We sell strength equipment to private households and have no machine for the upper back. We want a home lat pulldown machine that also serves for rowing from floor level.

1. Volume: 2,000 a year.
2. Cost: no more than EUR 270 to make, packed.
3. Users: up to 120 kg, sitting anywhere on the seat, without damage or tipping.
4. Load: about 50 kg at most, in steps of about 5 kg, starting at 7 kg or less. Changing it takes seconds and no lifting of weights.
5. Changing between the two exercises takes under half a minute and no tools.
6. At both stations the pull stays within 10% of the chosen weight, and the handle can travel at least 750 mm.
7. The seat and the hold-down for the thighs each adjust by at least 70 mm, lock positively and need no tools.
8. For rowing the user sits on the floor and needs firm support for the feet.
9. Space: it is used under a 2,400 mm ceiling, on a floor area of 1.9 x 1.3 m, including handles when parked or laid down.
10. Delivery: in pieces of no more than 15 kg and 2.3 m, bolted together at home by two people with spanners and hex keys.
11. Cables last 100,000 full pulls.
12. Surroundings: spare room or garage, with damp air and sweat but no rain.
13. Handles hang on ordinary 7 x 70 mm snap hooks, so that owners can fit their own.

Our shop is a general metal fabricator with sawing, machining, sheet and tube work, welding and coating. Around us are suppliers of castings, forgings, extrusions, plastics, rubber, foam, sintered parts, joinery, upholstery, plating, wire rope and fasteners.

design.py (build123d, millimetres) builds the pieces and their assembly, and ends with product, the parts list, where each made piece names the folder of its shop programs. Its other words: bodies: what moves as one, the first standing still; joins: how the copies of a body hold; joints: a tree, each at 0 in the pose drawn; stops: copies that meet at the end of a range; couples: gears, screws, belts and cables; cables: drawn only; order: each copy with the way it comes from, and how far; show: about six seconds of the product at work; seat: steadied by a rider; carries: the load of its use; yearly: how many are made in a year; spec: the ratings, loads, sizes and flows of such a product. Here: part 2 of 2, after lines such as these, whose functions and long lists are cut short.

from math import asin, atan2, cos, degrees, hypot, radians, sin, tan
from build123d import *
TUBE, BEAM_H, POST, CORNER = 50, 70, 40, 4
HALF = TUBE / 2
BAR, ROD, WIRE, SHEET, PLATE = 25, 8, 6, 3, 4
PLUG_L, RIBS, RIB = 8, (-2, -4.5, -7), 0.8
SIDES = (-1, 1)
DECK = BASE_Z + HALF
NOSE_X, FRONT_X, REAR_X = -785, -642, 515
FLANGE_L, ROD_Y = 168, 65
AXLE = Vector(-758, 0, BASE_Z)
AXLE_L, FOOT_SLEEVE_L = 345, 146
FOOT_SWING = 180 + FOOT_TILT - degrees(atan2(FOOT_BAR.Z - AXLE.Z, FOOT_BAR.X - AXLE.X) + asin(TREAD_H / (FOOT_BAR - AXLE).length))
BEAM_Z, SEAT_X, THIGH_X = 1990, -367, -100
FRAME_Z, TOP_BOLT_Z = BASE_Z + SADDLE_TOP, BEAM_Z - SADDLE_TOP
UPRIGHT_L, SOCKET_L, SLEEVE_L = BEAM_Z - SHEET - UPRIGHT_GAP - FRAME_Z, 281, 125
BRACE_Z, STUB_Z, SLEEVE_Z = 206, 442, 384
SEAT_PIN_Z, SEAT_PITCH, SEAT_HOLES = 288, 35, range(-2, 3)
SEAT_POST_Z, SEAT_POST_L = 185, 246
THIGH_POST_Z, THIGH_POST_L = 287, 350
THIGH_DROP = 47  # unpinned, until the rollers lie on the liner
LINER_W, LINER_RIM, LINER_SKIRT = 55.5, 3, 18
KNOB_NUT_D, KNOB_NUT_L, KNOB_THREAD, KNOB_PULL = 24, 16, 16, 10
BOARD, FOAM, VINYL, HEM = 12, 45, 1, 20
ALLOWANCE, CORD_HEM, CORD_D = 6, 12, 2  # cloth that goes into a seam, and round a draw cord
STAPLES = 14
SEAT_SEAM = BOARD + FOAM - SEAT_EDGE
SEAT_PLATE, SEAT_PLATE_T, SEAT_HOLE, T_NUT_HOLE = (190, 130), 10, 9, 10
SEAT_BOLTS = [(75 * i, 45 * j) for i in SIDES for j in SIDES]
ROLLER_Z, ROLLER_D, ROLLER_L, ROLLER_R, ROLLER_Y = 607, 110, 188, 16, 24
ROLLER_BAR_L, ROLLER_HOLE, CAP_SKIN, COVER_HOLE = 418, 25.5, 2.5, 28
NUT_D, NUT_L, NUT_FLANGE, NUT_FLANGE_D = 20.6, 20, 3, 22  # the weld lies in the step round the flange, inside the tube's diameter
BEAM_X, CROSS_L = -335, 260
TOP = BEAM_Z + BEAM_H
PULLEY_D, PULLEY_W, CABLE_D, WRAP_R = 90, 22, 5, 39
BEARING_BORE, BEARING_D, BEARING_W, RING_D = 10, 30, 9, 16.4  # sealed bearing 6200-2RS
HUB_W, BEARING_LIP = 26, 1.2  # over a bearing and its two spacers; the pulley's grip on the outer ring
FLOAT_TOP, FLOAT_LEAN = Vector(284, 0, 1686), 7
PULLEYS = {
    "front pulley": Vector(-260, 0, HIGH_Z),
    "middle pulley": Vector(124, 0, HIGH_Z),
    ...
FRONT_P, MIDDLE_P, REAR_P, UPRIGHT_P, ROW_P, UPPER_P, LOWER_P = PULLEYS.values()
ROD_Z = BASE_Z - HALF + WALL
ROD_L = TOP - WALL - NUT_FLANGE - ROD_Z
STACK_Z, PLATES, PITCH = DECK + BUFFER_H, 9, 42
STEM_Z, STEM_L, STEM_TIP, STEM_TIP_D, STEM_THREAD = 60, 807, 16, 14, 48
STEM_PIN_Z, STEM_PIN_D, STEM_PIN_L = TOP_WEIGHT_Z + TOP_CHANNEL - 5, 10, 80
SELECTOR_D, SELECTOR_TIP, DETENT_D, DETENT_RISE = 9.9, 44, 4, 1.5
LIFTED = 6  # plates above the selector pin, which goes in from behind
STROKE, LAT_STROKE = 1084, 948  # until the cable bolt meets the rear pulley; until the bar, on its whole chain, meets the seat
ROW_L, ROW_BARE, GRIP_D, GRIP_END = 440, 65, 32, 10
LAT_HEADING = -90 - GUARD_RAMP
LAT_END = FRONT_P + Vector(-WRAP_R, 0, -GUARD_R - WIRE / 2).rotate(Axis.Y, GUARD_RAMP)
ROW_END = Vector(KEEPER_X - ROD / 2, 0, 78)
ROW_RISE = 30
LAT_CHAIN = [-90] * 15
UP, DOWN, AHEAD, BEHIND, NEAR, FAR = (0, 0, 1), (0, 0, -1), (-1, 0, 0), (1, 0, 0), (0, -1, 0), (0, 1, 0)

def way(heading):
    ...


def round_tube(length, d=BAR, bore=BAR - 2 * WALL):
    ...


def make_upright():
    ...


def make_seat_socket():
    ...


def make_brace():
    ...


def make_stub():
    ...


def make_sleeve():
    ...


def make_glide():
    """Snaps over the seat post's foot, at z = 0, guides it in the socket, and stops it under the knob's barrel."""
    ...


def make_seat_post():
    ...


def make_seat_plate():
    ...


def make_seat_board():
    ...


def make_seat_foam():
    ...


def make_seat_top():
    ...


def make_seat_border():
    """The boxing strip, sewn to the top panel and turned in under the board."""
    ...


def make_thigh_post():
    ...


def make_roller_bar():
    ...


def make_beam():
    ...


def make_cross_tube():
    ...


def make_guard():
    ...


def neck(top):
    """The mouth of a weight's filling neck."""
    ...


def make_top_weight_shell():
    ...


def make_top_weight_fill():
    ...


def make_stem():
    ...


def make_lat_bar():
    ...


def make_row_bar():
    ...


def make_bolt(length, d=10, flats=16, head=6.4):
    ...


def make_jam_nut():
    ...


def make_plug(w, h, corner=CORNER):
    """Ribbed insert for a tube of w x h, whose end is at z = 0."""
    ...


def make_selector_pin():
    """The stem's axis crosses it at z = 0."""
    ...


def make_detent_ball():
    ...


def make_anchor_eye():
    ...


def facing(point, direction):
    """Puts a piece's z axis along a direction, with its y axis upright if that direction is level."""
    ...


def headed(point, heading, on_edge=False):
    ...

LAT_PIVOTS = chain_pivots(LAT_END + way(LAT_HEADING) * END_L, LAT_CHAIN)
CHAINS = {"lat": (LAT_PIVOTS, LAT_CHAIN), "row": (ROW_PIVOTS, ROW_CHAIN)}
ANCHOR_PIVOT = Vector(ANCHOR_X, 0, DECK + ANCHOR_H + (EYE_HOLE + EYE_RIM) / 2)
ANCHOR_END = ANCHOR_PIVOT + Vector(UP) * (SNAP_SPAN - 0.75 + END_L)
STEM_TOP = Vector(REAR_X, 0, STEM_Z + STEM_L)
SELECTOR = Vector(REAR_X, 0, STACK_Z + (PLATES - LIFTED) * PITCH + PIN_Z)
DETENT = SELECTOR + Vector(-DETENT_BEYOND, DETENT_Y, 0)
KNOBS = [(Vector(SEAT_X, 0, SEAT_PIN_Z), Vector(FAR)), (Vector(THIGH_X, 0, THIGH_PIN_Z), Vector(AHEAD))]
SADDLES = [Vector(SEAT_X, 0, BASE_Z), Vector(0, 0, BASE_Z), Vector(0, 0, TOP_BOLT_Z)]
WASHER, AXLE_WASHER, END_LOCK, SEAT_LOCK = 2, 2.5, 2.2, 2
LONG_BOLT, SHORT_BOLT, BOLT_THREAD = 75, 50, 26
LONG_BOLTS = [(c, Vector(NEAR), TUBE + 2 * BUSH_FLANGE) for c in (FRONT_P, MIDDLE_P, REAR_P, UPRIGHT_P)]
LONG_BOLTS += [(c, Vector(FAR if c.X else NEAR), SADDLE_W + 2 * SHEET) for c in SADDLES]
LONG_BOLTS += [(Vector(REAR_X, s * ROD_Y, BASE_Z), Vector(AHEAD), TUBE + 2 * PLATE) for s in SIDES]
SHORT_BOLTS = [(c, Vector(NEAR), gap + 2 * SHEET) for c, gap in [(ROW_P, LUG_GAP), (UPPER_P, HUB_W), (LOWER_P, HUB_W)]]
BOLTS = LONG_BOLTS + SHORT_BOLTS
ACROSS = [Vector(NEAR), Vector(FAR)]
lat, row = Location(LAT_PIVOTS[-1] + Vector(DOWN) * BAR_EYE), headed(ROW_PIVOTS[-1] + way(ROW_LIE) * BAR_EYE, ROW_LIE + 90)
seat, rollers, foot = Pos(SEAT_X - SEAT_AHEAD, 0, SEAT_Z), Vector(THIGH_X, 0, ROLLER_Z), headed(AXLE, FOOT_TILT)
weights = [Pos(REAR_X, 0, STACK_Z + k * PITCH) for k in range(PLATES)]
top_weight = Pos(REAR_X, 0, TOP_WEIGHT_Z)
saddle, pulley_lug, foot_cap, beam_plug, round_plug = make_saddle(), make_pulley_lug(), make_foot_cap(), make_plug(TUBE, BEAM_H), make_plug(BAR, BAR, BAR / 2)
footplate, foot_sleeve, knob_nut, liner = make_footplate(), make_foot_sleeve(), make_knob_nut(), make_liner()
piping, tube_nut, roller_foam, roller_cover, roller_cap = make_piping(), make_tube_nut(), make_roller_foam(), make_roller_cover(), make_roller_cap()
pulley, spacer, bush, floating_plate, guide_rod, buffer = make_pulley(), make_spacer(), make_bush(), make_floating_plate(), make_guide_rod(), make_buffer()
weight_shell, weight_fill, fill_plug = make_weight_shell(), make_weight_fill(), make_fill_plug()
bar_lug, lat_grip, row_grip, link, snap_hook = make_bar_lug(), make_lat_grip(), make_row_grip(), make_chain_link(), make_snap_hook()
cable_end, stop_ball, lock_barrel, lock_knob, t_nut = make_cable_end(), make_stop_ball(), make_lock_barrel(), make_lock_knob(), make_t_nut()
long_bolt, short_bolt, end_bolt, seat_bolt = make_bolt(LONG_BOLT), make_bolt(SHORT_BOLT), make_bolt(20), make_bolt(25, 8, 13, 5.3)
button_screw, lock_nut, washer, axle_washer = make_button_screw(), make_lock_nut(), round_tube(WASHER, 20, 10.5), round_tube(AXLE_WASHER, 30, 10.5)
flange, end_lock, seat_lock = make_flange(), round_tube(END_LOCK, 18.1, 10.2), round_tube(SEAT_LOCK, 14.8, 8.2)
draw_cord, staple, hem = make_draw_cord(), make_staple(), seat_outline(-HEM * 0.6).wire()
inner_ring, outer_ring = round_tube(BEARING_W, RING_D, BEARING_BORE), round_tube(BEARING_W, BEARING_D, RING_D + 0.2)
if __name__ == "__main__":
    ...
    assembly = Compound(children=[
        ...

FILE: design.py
        *[facing(AXLE + a * (AXLE_L / 2 + AXLE_WASHER), a) * end_lock for a in ACROSS],  # Spring washer
        *[facing(AXLE + a * (AXLE_L / 2 + AXLE_WASHER + END_LOCK), a) * end_bolt for a in ACROSS],  # End bolt
        Pos(0, 0, FRAME_Z) * make_upright(),  # Upright-1

        Pos(SEAT_X, 0, FRAME_Z) * make_seat_socket(),  # Seat socket-1
        Pos(SEAT_X + HALF, 0, BRACE_Z) * make_brace(),  # Brace-1
        Pos(THIGH_X + HALF, 0, STUB_Z) * make_stub(),  # Stub-1
        Pos(THIGH_X, 0, SLEEVE_Z) * make_sleeve(),  # Sleeve-1
        *[Pos(c) * saddle for c in SADDLES],  # Saddle
        *[facing(c + a * HALF, a) * knob_nut for c, a in KNOBS],  # Knob nut
        *[facing(c + a * POST / 2, a) * lock_barrel for c, a in KNOBS],  # Lock barrel
        *[facing(c + a * POST / 2, a) * lock_knob for c, a in KNOBS],  # Lock knob
        Pos(SEAT_X, 0, FRAME_Z + SOCKET_L) * liner,  # Liner-1
        Pos(THIGH_X, 0, SLEEVE_Z + SLEEVE_L) * liner,  # Liner-2
        facing((THIGH_X, 0, SLEEVE_Z), DOWN) * liner,  # Liner-3
        Pos(SEAT_X, 0, SEAT_POST_Z) * make_seat_post(),  # Seat post-1
        facing((SEAT_X, 0, SEAT_POST_Z), DOWN) * make_glide(),  # Glide-1
        seat * Pos(0, 0, -SEAT_PLATE_T) * make_seat_plate(),  # Seat plate-1
        seat * make_seat_board(),  # Seat board-1
        seat * make_seat_foam(),  # Seat foam-1
        seat * make_seat_top(),  # Seat top-1
        seat * make_seat_border(),  # Seat border-1
        *[seat * Pos(0, 0, z) * piping for z in (1, 7, SEAT_SEAM)],  # Piping
        *[seat * Plane(hem @ (k / STAPLES), x_dir=hem % (k / STAPLES), z_dir=UP).location * Pos(0, 0, -VINYL - 0.6) * staple for k in range(STAPLES)],  # Staple
        *[seat * Pos(x, y, BOARD) * t_nut for x, y in SEAT_BOLTS],  # T-nut
        *[seat * facing((x, y, -SEAT_PLATE_T), DOWN) * seat_lock for x, y in SEAT_BOLTS],  # Seat washer
        *[seat * facing((x, y, -SEAT_PLATE_T - SEAT_LOCK), DOWN) * seat_bolt for x, y in SEAT_BOLTS],  # Seat bolt
        Pos(THIGH_X, 0, THIGH_POST_Z) * make_thigh_post(),  # Thigh post-1
        Pos(THIGH_X, 0, THIGH_POST_Z + THIGH_POST_L) * make_plug(POST, POST),  # Post plug-1
        facing(rollers + Vector(NEAR) * ROLLER_BAR_L / 2, FAR) * make_roller_bar(),  # Roller bar-1
        *[facing(rollers + a * ROLLER_BAR_L / 2, a) * tube_nut for a in ACROSS],  # Tube nut
        *[facing(rollers + a * ROLLER_Y, a) * roller_foam for a in ACROSS],  # Roller foam
        *[facing(rollers + a * ROLLER_Y, a) * roller_cover for a in ACROSS],  # Roller cover
        *[facing(rollers + a * (ROLLER_Y - CORD_D / 2), a) * draw_cord for a in ACROSS],  # Draw cord
        *[facing(rollers + a * (ROLLER_BAR_L / 2 + NUT_FLANGE), a) * roller_cap for a in ACROSS],  # Roller cap
        *[facing(rollers + a * (ROLLER_BAR_L / 2 + NUT_FLANGE + CAP_SKIN), a) * button_screw for a in ACROSS],  # Cap screw
        Pos(BEAM_X, 0, TOP - BEAM_H / 2) * make_beam(),  # Beam-1
        Pos(REAR_X, 0, TOP - BEAM_H / 2) * make_cross_tube(),  # Cross tube-1
        Pos(FRONT_P) * make_guard(),  # Guard-1
        facing((BEAM_X, 0, TOP - BEAM_H / 2), AHEAD) * beam_plug,  # Beam plug-1
        *[facing(Vector(REAR_X, 0, TOP - BEAM_H / 2) + a * CROSS_L / 2, a) * beam_plug for a in ACROSS],  # Beam plug
        *[facing(c, NEAR) * pulley for c in PULLEYS.values()],  # Pulley
        *[facing(c + Vector(FAR) * BEARING_W / 2, NEAR) * outer_ring for c in PULLEYS.values()],  # Outer ring
        *[facing(c + Vector(FAR) * BEARING_W / 2, NEAR) * inner_ring for c in PULLEYS.values()],  # Inner ring
        *[facing(c + a * BEARING_W / 2, a) * spacer for c in (ROW_P, UPPER_P, LOWER_P) for a in ACROSS],  # Spacer
        *[facing(c + a * HALF, a) * bush for c in (FRONT_P, MIDDLE_P, REAR_P, UPRIGHT_P) for a in ACROSS],  # Bush
        *[headed(FLOAT_TOP + a * (HUB_W + SHEET) / 2, -FLOAT_LEAN, True) * floating_plate for a in ACROSS],  # Floating plate
        *[facing(c + a * (grip / 2 + WASHER), a) * long_bolt for c, a, grip in LONG_BOLTS],  # Long bolt
        *[facing(c + a * (grip / 2 + WASHER), a) * short_bolt for c, a, grip in SHORT_BOLTS],  # Short bolt
        *[facing(c - a * s * grip / 2, a * -s) * washer for c, a, grip in BOLTS for s in SIDES],  # Washer
        *[facing(c - a * (grip / 2 + WASHER), -a) * lock_nut for c, a, grip in BOLTS],  # Lock nut
        *[Pos(REAR_X, s * ROD_Y, ROD_Z) * guide_rod for s in SIDES],  # Guide rod
        *[Pos(REAR_X, s * ROD_Y, ROD_Z + ROD_L) * tube_nut for s in SIDES],  # Tube nut
        *[Pos(REAR_X, s * ROD_Y, TOP) * washer for s in SIDES],  # Washer
        *[Pos(REAR_X, s * ROD_Y, TOP + WASHER) * end_lock for s in SIDES],  # Spring washer
        *[Pos(REAR_X, s * ROD_Y, TOP + WASHER + END_LOCK) * end_bolt for s in SIDES],  # End bolt
        *[Pos(REAR_X, s * ROD_Y, DECK) * buffer for s in SIDES],  # Buffer
        *[place * weight_shell for place in weights],  # Weight shell
        *[place * weight_fill for place in weights],  # Weight fill
        *[place * neck(False) * fill_plug for place in weights],  # Fill plug
        top_weight * make_top_weight_shell(),  # Top weight shell-1
        top_weight * make_top_weight_fill(),  # Top weight fill-1
        top_weight * neck(True) * fill_plug,  # Fill plug-10
        Pos(REAR_X, 0, STEM_Z) * make_stem(),  # Stem-1
        facing((REAR_X, -STEM_PIN_L / 2, STEM_PIN_Z), FAR) * round_tube(STEM_PIN_L, STEM_PIN_D, 6.5),  # Spring pin-1
        Pos(STEM_TOP) * round_tube(3, 37, 13),  # Stem washer-1
        Pos(STEM_TOP) * Pos(0, 0, 3) * make_jam_nut(),  # Jam nut-1
        Pos(STEM_TOP) * Pos(0, 0, 20) * make_bolt(55, 12, 18, 7.5),  # Cable bolt-1
        facing(SELECTOR, BEHIND) * make_selector_pin(),  # Selector pin-1
        Pos(DETENT) * make_detent_ball(),  # Detent ball-1
        lat * make_lat_bar(),  # Lat bar-1
        row * facing((0, -ROW_L / 2, 0), FAR) * make_row_bar(),  # Row bar-1
        *[place * facing((0, 0, BAR / 2), AHEAD) * bar_lug for place in (lat, row)],  # Bar lug
        *[lat * Rot(0, 0, 90 - 90 * s) * lat_grip for s in SIDES],  # Lat grip
        *[row * facing(a * ROW_BARE, a) * row_grip for a in ACROSS],  # Row grip
        *[headed(c, heading) * cable_end for c, heading in [(LAT_END, LAT_HEADING), (ROW_END, 180)]],  # Cable end
        *[headed(c, heading) * stop_ball for c, heading in [(LAT_END, LAT_HEADING), (ROW_END, 180)]],  # Stop ball

        headed(ANCHOR_END, -90) * make_anchor_eye(),  # Anchor eye-1
        *[headed(c[k], h[k] - 180 * k, True) * snap_hook for c, h in CHAINS.values() for k in (0, -1)],  # Snap hook
        headed(ANCHOR_PIVOT, 90, True) * snap_hook,  # Snap hook-5

        *[headed((c[k] + c[k + 1]) / 2, h[k], k % 2 == 0) * link for c, h in CHAINS.values() for k in range(1, len(h) - 1)],  # Chain link
    ])


# ---- The product

STEEL, BLACK, CHROME, ZINC, PLASTIC = "mild steel S235", "#24262b paint", "chrome", "zinc steel", "#1c1d20 plastic"
MADE = [
    (STEEL, BLACK, "Spine, Front stabiliser, Rear stabiliser, Nose, Foot bar, Flange, Pulley lug, Keeper, Anchor tab, Foot sleeve, Footplate, Upright, Seat socket, "
                   "Brace, Stub, Sleeve, Saddle, Knob nut, Beam, Cross tube, Guard, Floating plate"),
    (STEEL, CHROME, "Seat post, Seat plate, Thigh post, Roller bar, Tube nut, Guide rod, Lat bar, Row bar, Bar lug"),
    (STEEL, ZINC, "Foot axle"),
    (STEEL, "blackened steel", "Stem"),
    ("sintered steel", "blackened steel", "Spacer, Bush"),
    ("TPE", PLASTIC, "Foot cap"),
    ("HDPE", PLASTIC, "Liner, Glide"),
    ("HDPE", "#2b2e34 plastic", "Weight shell, Top weight shell, Fill plug"),
    ("PA6-GF30", PLASTIC, "Pulley"),
    ("zinc", CHROME, "Roller cap"),
    ("rubber NR", "black rubber", "Buffer"),
    ("rubber NBR", "#2e3034 rubber", "Lat grip, Row grip"),
    ("foam", "#2e3034 rubber", "Seat foam, Roller foam"),
    ("plywood", "plywood", "Seat board"),
    ("leather", "#25282f plastic", "Seat top, Roller cover"),  # PVC leathercloth, cut and sewn
    ("leather", "#f2cf2a plastic", "Seat border"),  # PVC leathercloth, cut and sewn
]


def thread(d, pitch, start, end, male=False):
    return [{"male": male, "d": d, "pitch": pitch, "from": [0, 0, start], "to": [0, 0, end]}]


def bought(name, finish=ZINC, material="steel", **more):
    return {"bought": name, "finish": finish, "material": material, **more}


PIECES = {name: {"folder": name.lower().replace(" ", "_"), "material": material, "finish": finish} for material, finish, names in MADE for name in names.split(", ")}
# Bolts are class 8.8; those through frame tubes are tightened to 15 N m only, and kept by their lock nuts
PIECES.update({name: {"bought": size} for name, size in [
    ("End bolt", "ISO4017 M10x20"), ("Seat bolt", "ISO4017 M8x25"), ("Cap screw", "ISO7380 M10x20"),
    ("Washer", "ISO7089 M10"), ("Lock nut", "ISO7040 M10"), ("Jam nut", "ISO4035 M12"), ("Inner ring", "BEARING 6200"), ("Outer ring", "BEARING 6200")]})
PIECES.update({  # the bearings sit on the plain shanks of these bolts
    name: bought(f"hexagon bolt ISO 4014 M10 x {length}", threads=thread(10, 1.5, BOLT_THREAD - length, -length, True)) for name, length in [("Long bolt", LONG_BOLT), ("Short bolt", SHORT_BOLT)]})
PIECES.update({f"{name} plug": bought(f"ribbed tube insert {size}, for 2 mm wall", PLASTIC, "LDPE") for name, size in [("Nose", "50 x 50"), ("Beam", "50 x 70"), ("Post", "40 x 40"), ("Round", "25 round")]})
PIECES.update({
    "Axle washer": bought("large washer ISO 7093 M10"),
    "Stem washer": bought("large washer ISO 7093 M12"),
    "Spring washer": bought("spring lock washer DIN 127 B M10"),  # drawn pressed flat, without its slit
    "Seat washer": bought("spring lock washer DIN 127 B M8"),  # likewise
    "Spring pin": bought("spring pin ISO 8752 10 x 80"),  # 10.5 when free; drawn as fitted, without its slit
    "T-nut": bought("pronged T-nut M8 x 10", threads=thread(8, 1.25, 1.5, -10)),  # its prongs, which hold it, are left off
    "Lock barrel": bought("screw-in spring plunger M16 x 1.5 with star knob", threads=thread(KNOB_THREAD, 1.5, 0, 25, True)),
    "Lock knob": bought("screw-in spring plunger M16 x 1.5 with star knob", PLASTIC, grams=45),
    "Selector pin": bought("weight stack pin 10 x 130, with knob and a detent ball 100 from its collar", grams=100),
    "Detent ball": bought("weight stack pin 10 x 130, with knob and a detent ball 100 from its collar"),
    "Cable bolt": bought("swaged cable bolt M12 x 55", threads=thread(12, 1.75, 0, -55, True)),
    "Cable end": bought("swaged cable eye with stop ball, for 5 mm cable"),
    "Stop ball": bought("swaged cable eye with stop ball, for 5 mm cable", "black rubber", "rubber"),
    "Anchor eye": bought("swaged cable eye for 5 mm cable"),
    "Snap hook": bought("snap hook DIN 5299 C 7 x 70"),
    "Chain link": bought("welded chain 4.5 x 24"),
    "Piping": bought("leathercloth piping cord 4 mm", "#f2cf2a plastic", "leather"),
    "Draw cord": bought("polyester cord 2 mm", PLASTIC, "fabric"),
    "Staple": bought("upholstery staple 11 x 8"),
    "Weight fill": bought("concrete, poured", "grey", "concrete", grams=4720),  # bought as a mix and cast in the shell
    "Top weight fill": bought("concrete, poured", "grey", "concrete", grams=2690),  # likewise
})
PIECES["Knob nut"]["threads"] = thread(KNOB_THREAD, 1.5, 0, KNOB_NUT_L)
PIECES["Stem"]["threads"] = thread(12, 1.75, STEM_L, STEM_L - STEM_THREAD)
PIECES["Cap screw"]["finish"] = ZINC


def n(name, *numbers):
    return [f"{name}-{k}" for k in numbers]


def pair(name, k):
    return n(name, 2 * k - 1, 2 * k)


def put(copies, side=UP, travel=100):
    return {"put": [copies] if isinstance(copies, str) else copies, "from": list(side), "travel": travel}


def laid(copy, how):
    return {"put": [copy], "in_place": how}


def group(name, steps, side=UP, travel=100):
    return [{"group": name, "steps": steps}, put("@" + name, side, travel)]


def both(name, k=1, travel=40):
    return [put(copy, side, travel) for copy, side in zip(pair(name, k), (NEAR, FAR))]


def bolted(k):
    """Bolt set k: a washer and the bolt from one side, a washer and the nut from the other."""
    side = BOLTS[k - 1][1]
    bolt = f"Long bolt-{k}" if k <= len(LONG_BOLTS) else f"Short bolt-{k - len(LONG_BOLTS)}"
    return [put(f"Washer-{2 * k - 1}", side, 10), put(bolt, side, 80), put(f"Washer-{2 * k}", -side, 25), put(f"Lock nut-{k}", -side, 25)]


def sheave(k, side):
    return group(f"pulley {k}", [put([f"Outer ring-{k}", f"Inner ring-{k}"]), put(f"Pulley-{k}", NEAR, 20), *(both("Spacer", k - 4, 20) if k > 4 else [])], side)


def filled(k, shell_copy, fill_copy):
    return group(f"weight {k}", [put(shell_copy), laid(fill_copy, "poured"), put(f"Fill plug-{k}", FAR, 20)], UP, ROD_L)


def chain_copies(name):
    first, hook = (1, 1) if name == "lat" else (len(LAT_CHAIN) - 1, 3)
    return [f"Snap hook-{hook}", *n("Chain link", *range(first, first + len(CHAINS[name][1]) - 2)), f"Snap hook-{hook + 1}"]


def weights_of(numbers):
    return [copy for name in ("Weight shell", "Weight fill", "Fill plug") for copy in n(name, *numbers)]


def joint(name, kind, on, at, axis, span=None, **more):
    return {"name": name, "type": kind, "on": on, "moves": name, "at": at, "axis": axis, **({"range": span} if span else {}), **more}


def cable(start, wraps, end):
    """Runs from a stop ball round pulleys, anticlockwise (1) or clockwise (-1), to its other end."""
    stations = [(start[1], 0)] + [(c, WRAP_R * turn) for _, c, turn in wraps] + [(end[1], 0)]
    runs = [degrees(atan2(b.Z - a.Z, b.X - a.X) - asin((rb - ra) / (b - a).length)) for (a, ra), (b, rb) in zip(stations, stations[1:])]
    if start[0] == "lat":
        runs[0] = 90  # off its seat it hangs plumb
    through = [[*start, way(runs[0])]]
    for (body, c, turn), a, b in zip(wraps, runs, runs[1:]):
        sweep_angle = turn * (turn * (b - a) % 360)
        through += [[body, c + way(a + sweep_angle * k / 3 - 90) * WRAP_R * turn, way(a + sweep_angle * k / 3)] for k in range(4)]
    return {"d": CABLE_D, "finish": "black plastic", "through": through + [[*end, way(runs[-1])]]}


ROW_WAY = way(180 - ROW_RISE)
LAT_BODIES = ["lat", *[f"link {k}" for k in range(1, len(LAT_CHAIN) + 1)], "lat bar"]
UPPER_CABLE = cable(("lat", LAT_END), [("frame", FRONT_P, -1), ("frame", MIDDLE_P, -1), ("block", UPPER_P, 1), ("frame", REAR_P, -1)], ("stack", STEM_TOP + Vector(0, 0, 27)))
LOWER_CABLE = cable(("row", ROW_END), [("frame", ROW_P, 1), ("frame", UPRIGHT_P, 1), ("block", LOWER_P, -1)], ("frame", ANCHOR_END + Vector(0, 0, -8)))
SEAT_DROP = SEAT_POST_Z + SEAT_POST_L - FRAME_Z - SOCKET_L - LINER_RIM
SEAT_RISE = SEAT_PIN_Z - KNOB_THREAD / 2 - SEAT_POST_Z - LINER_SKIRT
EVERY_PLATE = range(1, PLATES + 1)
PLATE_NEWTONS = 52

BODIES = {
    "frame": ["Spine-1"],
    # The pinned plates only lie on the selector pin, and any number of them can be picked; here six move with the stem
    "stack": ["Stem-1", "Spring pin-1", "Top weight shell-1", "Top weight fill-1", "Fill plug-10", "Stem washer-1", "Jam nut-1", "Cable bolt-1", *weights_of(EVERY_PLATE[-LIFTED:])],
    "selector": ["Selector pin-1"],
    "detent": ["Detent ball-1"],
    "block": [*pair("Floating plate", 1), *n("Inner ring", 6, 7), *n("Spacer", 3, 4, 5, 6), *n("Short bolt", 2, 3), *n("Washer", 21, 22, 23, 24), *n("Lock nut", 11, 12)],
    **{name: [f"Pulley-{k}", f"Outer ring-{k}"] for k, name in enumerate(PULLEYS, 1)},
    "seat": ["Seat post-1", "Glide-1", "Seat plate-1", "Seat board-1", "Seat foam-1", "Seat top-1", "Seat border-1", *n("Piping", 1, 2, 3), *n("T-nut", 1, 2, 3, 4), *n("Seat bolt", 1, 2, 3, 4),
             *n("Seat washer", 1, 2, 3, 4), *n("Staple", *range(1, STAPLES + 1))],
    "rollers": ["Thigh post-1", "Post plug-1", "Roller bar-1", *[c for name in ("Tube nut", "Roller foam", "Roller cover", "Draw cord", "Roller cap", "Cap screw") for c in pair(name, 1)]],
    "seat knob": ["Lock knob-1"],
    "roller knob": ["Lock knob-2"],
    "near footplate": ["Foot sleeve-1", "Footplate-1"],
    "far footplate": ["Foot sleeve-2", "Footplate-2"],
    "lat": ["Cable end-1", "Stop ball-1"],
    **{name: [copy] for name, copy in zip(LAT_BODIES[1:], chain_copies("lat"))},
    "lat bar": ["Lat bar-1", "Bar lug-1", *pair("Lat grip", 1)],
    # The lower chain is as limp as the upper one, but moves in one piece with its handle here
    "row": ["Cable end-2", "Stop ball-2", *chain_copies("row"), "Row bar-1", "Bar lug-2", *pair("Row grip", 1)],
}

WELDS = {  # MIG fillets; TIG on the tube nuts
    "Spine-1": ["Front stabiliser-1", "Flange-1", "Anchor tab-1", "Keeper-1", *pair("Pulley lug", 1)],
    "Keeper-1": pair("Pulley lug", 1),
    "Nose-1": ["Front stabiliser-1", "Foot bar-1"],
    "Upright-1": ["Brace-1", "Stub-1", "Saddle-2"],
    "Seat socket-1": ["Brace-1", "Knob nut-1", "Saddle-1"],
    "Sleeve-1": ["Stub-1", "Knob nut-2"],
    "Beam-1": ["Cross tube-1", "Guard-1", "Saddle-3"],
    "Roller bar-1": ["Thigh post-1", *pair("Tube nut", 1)],
    "Seat post-1": ["Seat plate-1"],
    "Lat bar-1": ["Bar lug-1"],
    "Row bar-1": ["Bar lug-2"],
    **{f"Foot sleeve-{k}": [f"Footplate-{k}"] for k in (1, 2)},
    **{f"Guide rod-{k}": [f"Tube nut-{k + 2}"] for k in (1, 2)},
    **{f"Weight shell-{k}": [f"Fill plug-{k}"] for k in EVERY_PLATE},  # heat-sealed
    "Top weight shell-1": ["Fill plug-10"],  # heat-sealed
}
PRESSED = {
    "Front stabiliser-1": pair("Foot cap", 1), "Rear stabiliser-1": pair("Foot cap", 2), "Nose-1": ["Nose plug-1"], "Foot bar-1": pair("Round plug", 1),
    "Thigh post-1": ["Post plug-1"], "Roller bar-1": pair("Roller foam", 1),
    "Beam-1": ["Beam plug-1"], "Cross tube-1": n("Beam plug", 2, 3), "Stem-1": ["Spring pin-1"], "Seat board-1": n("T-nut", 1, 2, 3, 4),
    "Lat bar-1": pair("Lat grip", 1), "Row bar-1": pair("Row grip", 1),
    **{f"Guide rod-{k}": [f"Buffer-{k}"] for k in (1, 2)},
}
JOINS = [[b, a, how] for how, table in [("weld", WELDS), ("press", PRESSED)] for a, others in table.items() for b in others]
JOINS += [[f"Pulley-{k}", f"Outer ring-{k}", "overmould"] for k in range(1, len(PULLEYS) + 1)]
JOINS += [[f"Draw cord-{k}", f"Roller cover-{k}", "tie"] for k in (1, 2)]
JOINS += [["Liner-1", "Seat socket-1", "snap"], ["Glide-1", "Seat post-1", "snap"]] + [[copy, "Sleeve-1", "snap"] for copy in n("Liner", 2, 3)]
JOINS += [["Seat foam-1", "Seat board-1", "glue"]]
JOINS += [[copy, "Seat border-1", "sew"] for copy in ["Seat top-1", *n("Piping", 1, 2, 3)]]
JOINS += [["Weight shell-1", copy, "rests"] for copy in pair("Buffer", 1)] + [["Top weight shell-1", copy, "rests"] for copy in ("Spring pin-1", f"Weight shell-{PLATES}")]
JOINS += [[f"Weight shell-{k}", f"Weight shell-{k - 1}", "rests"] for k in EVERY_PLATE[1:] if k != PLATES - LIFTED + 1]
JOINS += [["Snap hook-5", "Anchor tab-1", "linked"], ["Anchor eye-1", "Snap hook-5", "linked"]]
JOINS += [[a, b, "linked"] for a, b in zip(["Cable end-2", *chain_copies("row")], [*chain_copies("row"), "Bar lug-2"])]

# The cables are threaded through the frame before the pulleys go in, but their ends are placed afterwards here
ORDER = [
    *group("base", [put("Spine-1"), put("Front stabiliser-1", AHEAD), put("Flange-1", BEHIND), put("Nose-1", AHEAD), put("Foot bar-1"), put(pair("Pulley lug", 1)),
                    put("Keeper-1"), put("Anchor tab-1")]),
    put("Rear stabiliser-1", BEHIND), *both("Foot cap", 1, 70), *both("Foot cap", 2, 70), put("Nose plug-1", AHEAD), *both("Round plug"),
    *group("upright frame", [put("Upright-1"), put("Brace-1", AHEAD), put("Seat socket-1", AHEAD), put("Stub-1", AHEAD), put("Sleeve-1", AHEAD), put(pair("Saddle", 1), DOWN),
                             put("Knob nut-1", FAR), put("Knob nut-2", AHEAD)]),
    *bolted(5), *bolted(6),
    *[step for k in (1, 2) for step in group(f"guide {k}", [put(f"Guide rod-{k}"), put(f"Tube nut-{k + 2}")])],
    put("Flange-2", BEHIND), *bolted(8), *bolted(9), put(pair("Buffer", 1), UP, ROD_L),
    *[step for k in EVERY_PLATE for step in filled(k, f"Weight shell-{k}", f"Weight fill-{k}")],
    *group("selector stem", [put("Stem-1"), put("Spring pin-1", NEAR)], UP, STEM_L),
    *filled(10, "Top weight shell-1", "Top weight fill-1"),
    *group("top frame", [put("Beam-1"), put("Cross tube-1", BEHIND), put("Saddle-3", DOWN), put("Guard-1", DOWN)]),
    *bolted(7), put(n("Washer", 25, 26)), put(pair("Spring washer", 2)), put(n("End bolt", 3, 4)), {"put": ["Beam plug-1"], "path": [[-PLUG_L - 0.2, 0, 0], [0, 0, -80]]},
    put("Beam plug-2", NEAR), put("Beam plug-3", FAR),
    *[step for k, side in enumerate([DOWN, DOWN, DOWN, BEHIND], 1) for step in sheave(k, side) + both("Bush", k) + bolted(k)],
    *sheave(5, UP), *bolted(10),
    put("Stem washer-1"), *group("cable fitting", [put("Cable bolt-1"), put("Jam nut-1", DOWN)]),
    *group("floating block", [put("Floating plate-2"), *sheave(6, NEAR), *sheave(7, NEAR), put("Floating plate-1", NEAR), *bolted(11), *bolted(12)], NEAR),
    put(["Cable end-1", "Stop ball-1"], DOWN), put(["Cable end-2", "Stop ball-2"], ROW_WAY), put("Anchor eye-1"), laid("Snap hook-5", "opened"),
    {**put(["Selector pin-1", "Detent ball-1"], BEHIND, 170), "aside": {"Detent ball-1": [0, -DETENT_RISE, 0]}},
    put("Liner-2"), put("Liner-3", DOWN),
    *group("roller unit", [put("Thigh post-1"), put("Roller bar-1", NEAR, ROLLER_BAR_L), *both("Tube nut"), put("Post plug-1"),
                           *[step for k, side in [(1, NEAR), (2, FAR)] for step in group(f"roller {k}", [put(f"Roller foam-{k}"), laid(f"Roller cover-{k}", "wound"), laid(f"Draw cord-{k}", "tied")], side, 220)],
                           *both("Roller cap"), *both("Cap screw")], UP, 250),
    put(["Lock barrel-2", "Lock knob-2"], AHEAD, 40),
    *group("seat unit", [put("Seat post-1"), put("Seat plate-1"),
                         *group("seat pad", [put("Seat board-1"), put(n("T-nut", 1, 2, 3, 4)), put("Seat foam-1"), put("Seat top-1"), laid("Seat border-1", "wound"),
                                             *[laid(copy, "wound") for copy in n("Piping", 1, 2, 3)], put(n("Staple", *range(1, STAPLES + 1)), DOWN, 20)]),
                         put(n("Seat washer", 1, 2, 3, 4), DOWN, 10), put(n("Seat bolt", 1, 2, 3, 4), DOWN, 30), put("Liner-1", DOWN, 170), put("Glide-1", DOWN, 30)], UP, 250),
    put(["Lock barrel-1", "Lock knob-1"], FAR, 40),
    put("Foot axle-1", NEAR, AXLE_L),
    *[step for k, side in [(1, NEAR), (2, FAR)] for step in group(f"foot rest {k}", [put(f"Foot sleeve-{k}"), put(f"Footplate-{k}", DOWN)], side, 160)],
    *both("Axle washer"), *both("Spring washer"), *both("End bolt"),
    *group("wide bar", [put("Lat bar-1"), put("Bar lug-1"), *[{"put": [copy], "along": "Lat bar-1"} for copy in pair("Lat grip", 1)]], AHEAD),
    *group("row handle", [put("Row bar-1"), put("Bar lug-2", BEHIND), *both("Row grip", 1, 170)]),
    *[laid(copy, "opened") for name in CHAINS for copy in chain_copies(name)],
]

product = {
    "name": "Lat pulldown and low row tower",
    "yearly": 2000,
    "pieces": PIECES,
    "bodies": BODIES,
    "joins": JOINS,
    "joints": [
        # The upper stop is free on its cable: it comes up plumb and rides along the guard's ramp to its seat, but goes straight down from there here
        joint("lat", "slide", "frame", LAT_END, DOWN, [0, LAT_STROKE], slack=True, holds_by="hand"),
        joint("row", "slide", "frame", ROW_END, ROW_WAY, [0, STROKE], slack=True, holds_by="hand"),  # free on its cable, but drawn in a straight line
        joint("block", "slide", "frame", FLOAT_TOP, DOWN, [0, STROKE / 2], slack=True),  # it has no guide and rides in the loops of both cables
        joint("stack", "slide", "frame", STEM_TOP, UP, [0, STROKE]),
        joint("selector", "slide", "stack", SELECTOR, BEHIND, [0, 160], comes_out=True, after={"detent": DETENT_RISE}, holds_by=["Detent ball-1", "Stem-1"]),
        joint("detent", "slide", "selector", DETENT, NEAR, [0, DETENT_RISE]),
        *[joint(name, "hinge", "block" if "floating" in name else "frame", c, NEAR) for name, c in PULLEYS.items()],
        # A knob is also screwed in, to clamp its post against the liners, or liner and glide; only the pull of its plunger is a joint
        *[joint(name, "slide", "frame", c + a * POST / 2, a, [0, KNOB_PULL]) for name, (c, a) in zip(("seat knob", "roller knob"), KNOBS)],
        joint("seat", "slide", "frame", KNOBS[0][0], UP, [-SEAT_DROP, SEAT_RISE], after={"seat knob": KNOB_PULL}, holds_by=["Lock knob-1", "Seat post-1"]),
        joint("rollers", "slide", "frame", KNOBS[1][0], UP, [-THIGH_DROP, SLEEVE_Z + SLEEVE_L + LINER_RIM - THIGH_POST_Z], comes_out=True, after={"roller knob": KNOB_PULL}, holds_by=["Lock knob-2", "Thigh post-1"]),
        *[joint(name, "hinge", "frame", AXLE, FAR, [0, FOOT_SWING], holds_by="hand") for name in ("near footplate", "far footplate")],
        # The links swing every way, but only in one plane here
        *[joint(name, "hinge", on, at, NEAR, slack=True) for on, name, at in zip(LAT_BODIES, LAT_BODIES[1:], LAT_PIVOTS)],
    ],
    "stops": [{"joint": name, "at": FOOT_SWING, "between": [f"Footplate-{k}", "Foot bar-1"]} for k, name in enumerate(("near footplate", "far footplate"), 1)]
    + [{"joint": "lat", "at": 0, "between": ["Cable end-1", "Guard-1"]}, {"joint": "row", "at": 0, "between": ["Cable end-2", "Keeper-1"]},
       {"joint": "seat", "at": -SEAT_DROP, "between": ["Seat plate-1", "Liner-1"]}, {"joint": "seat", "at": SEAT_RISE, "between": ["Glide-1", "Lock barrel-1"]},
       {"joint": "rollers", "at": -THIGH_DROP, "between": ["Roller cover-1", "Liner-2"]}],
    # Either station lifts the stack while the other one's ball stays on its seat: stack = lat + 2 x block, which stands as two couples
    # The slant of the block's falls takes 4% off the row's lift, and the pulleys turn with the cables; both are left out
    "couples": [
        {"follows": "block", "drive": "row", "ratio": 0.5, "cable": True},
        {"follows": "stack", "drive": "block", "ratio": 2, "cable": True},
        {"follows": "stack", "drive": "lat", "ratio": 1, "cable": True},
    ],
    "cables": [UPPER_CABLE, LOWER_CABLE],
    "order": ORDER,
    "show": [
        {"move": {"lat": 800}, "seconds": 1.4}, {"move": {"lat": 0}, "seconds": 1.2},
        {"move": {"seat knob": KNOB_PULL}, "seconds": 0.2}, {"move": {"seat": SEAT_PITCH}, "seconds": 0.4}, {"move": {"seat knob": 0}, "seconds": 0.2},
        {"move": {"near footplate": FOOT_SWING, "far footplate": FOOT_SWING}, "seconds": 0.8},
    ],
    "carries": [{"on": ["Seat top-1"], "newtons": 1300}],
    "seat": "Seat top-1",
    "spec": {
        "size": [None, None, 2070],
        "work": [{"drive": "lat", "by": "arm", "out": "stack", "travel": 850, "newtons": PLATE_NEWTONS * (PLATES - LIFTED)}],
        "loads": [{"on": "Roller cover-1", "newtons": 250, "way": UP}, {"on": "Foot bar-1", "newtons": 530, "way": BEHIND},
                  {"on": "Pulley-1", "newtons": 750, "way": way(-45)}, {"on": "Pulley-3", "newtons": 1000, "way": DOWN},
                  {"on": "Keeper-1", "newtons": 530, "way": BEHIND},
                  {"on": "Guard-1", "newtons": 530, "way": -way(LAT_HEADING), "at": LAT_END}, {"on": "Footplate-1", "newtons": 1300, "way": DOWN}],
    },
}
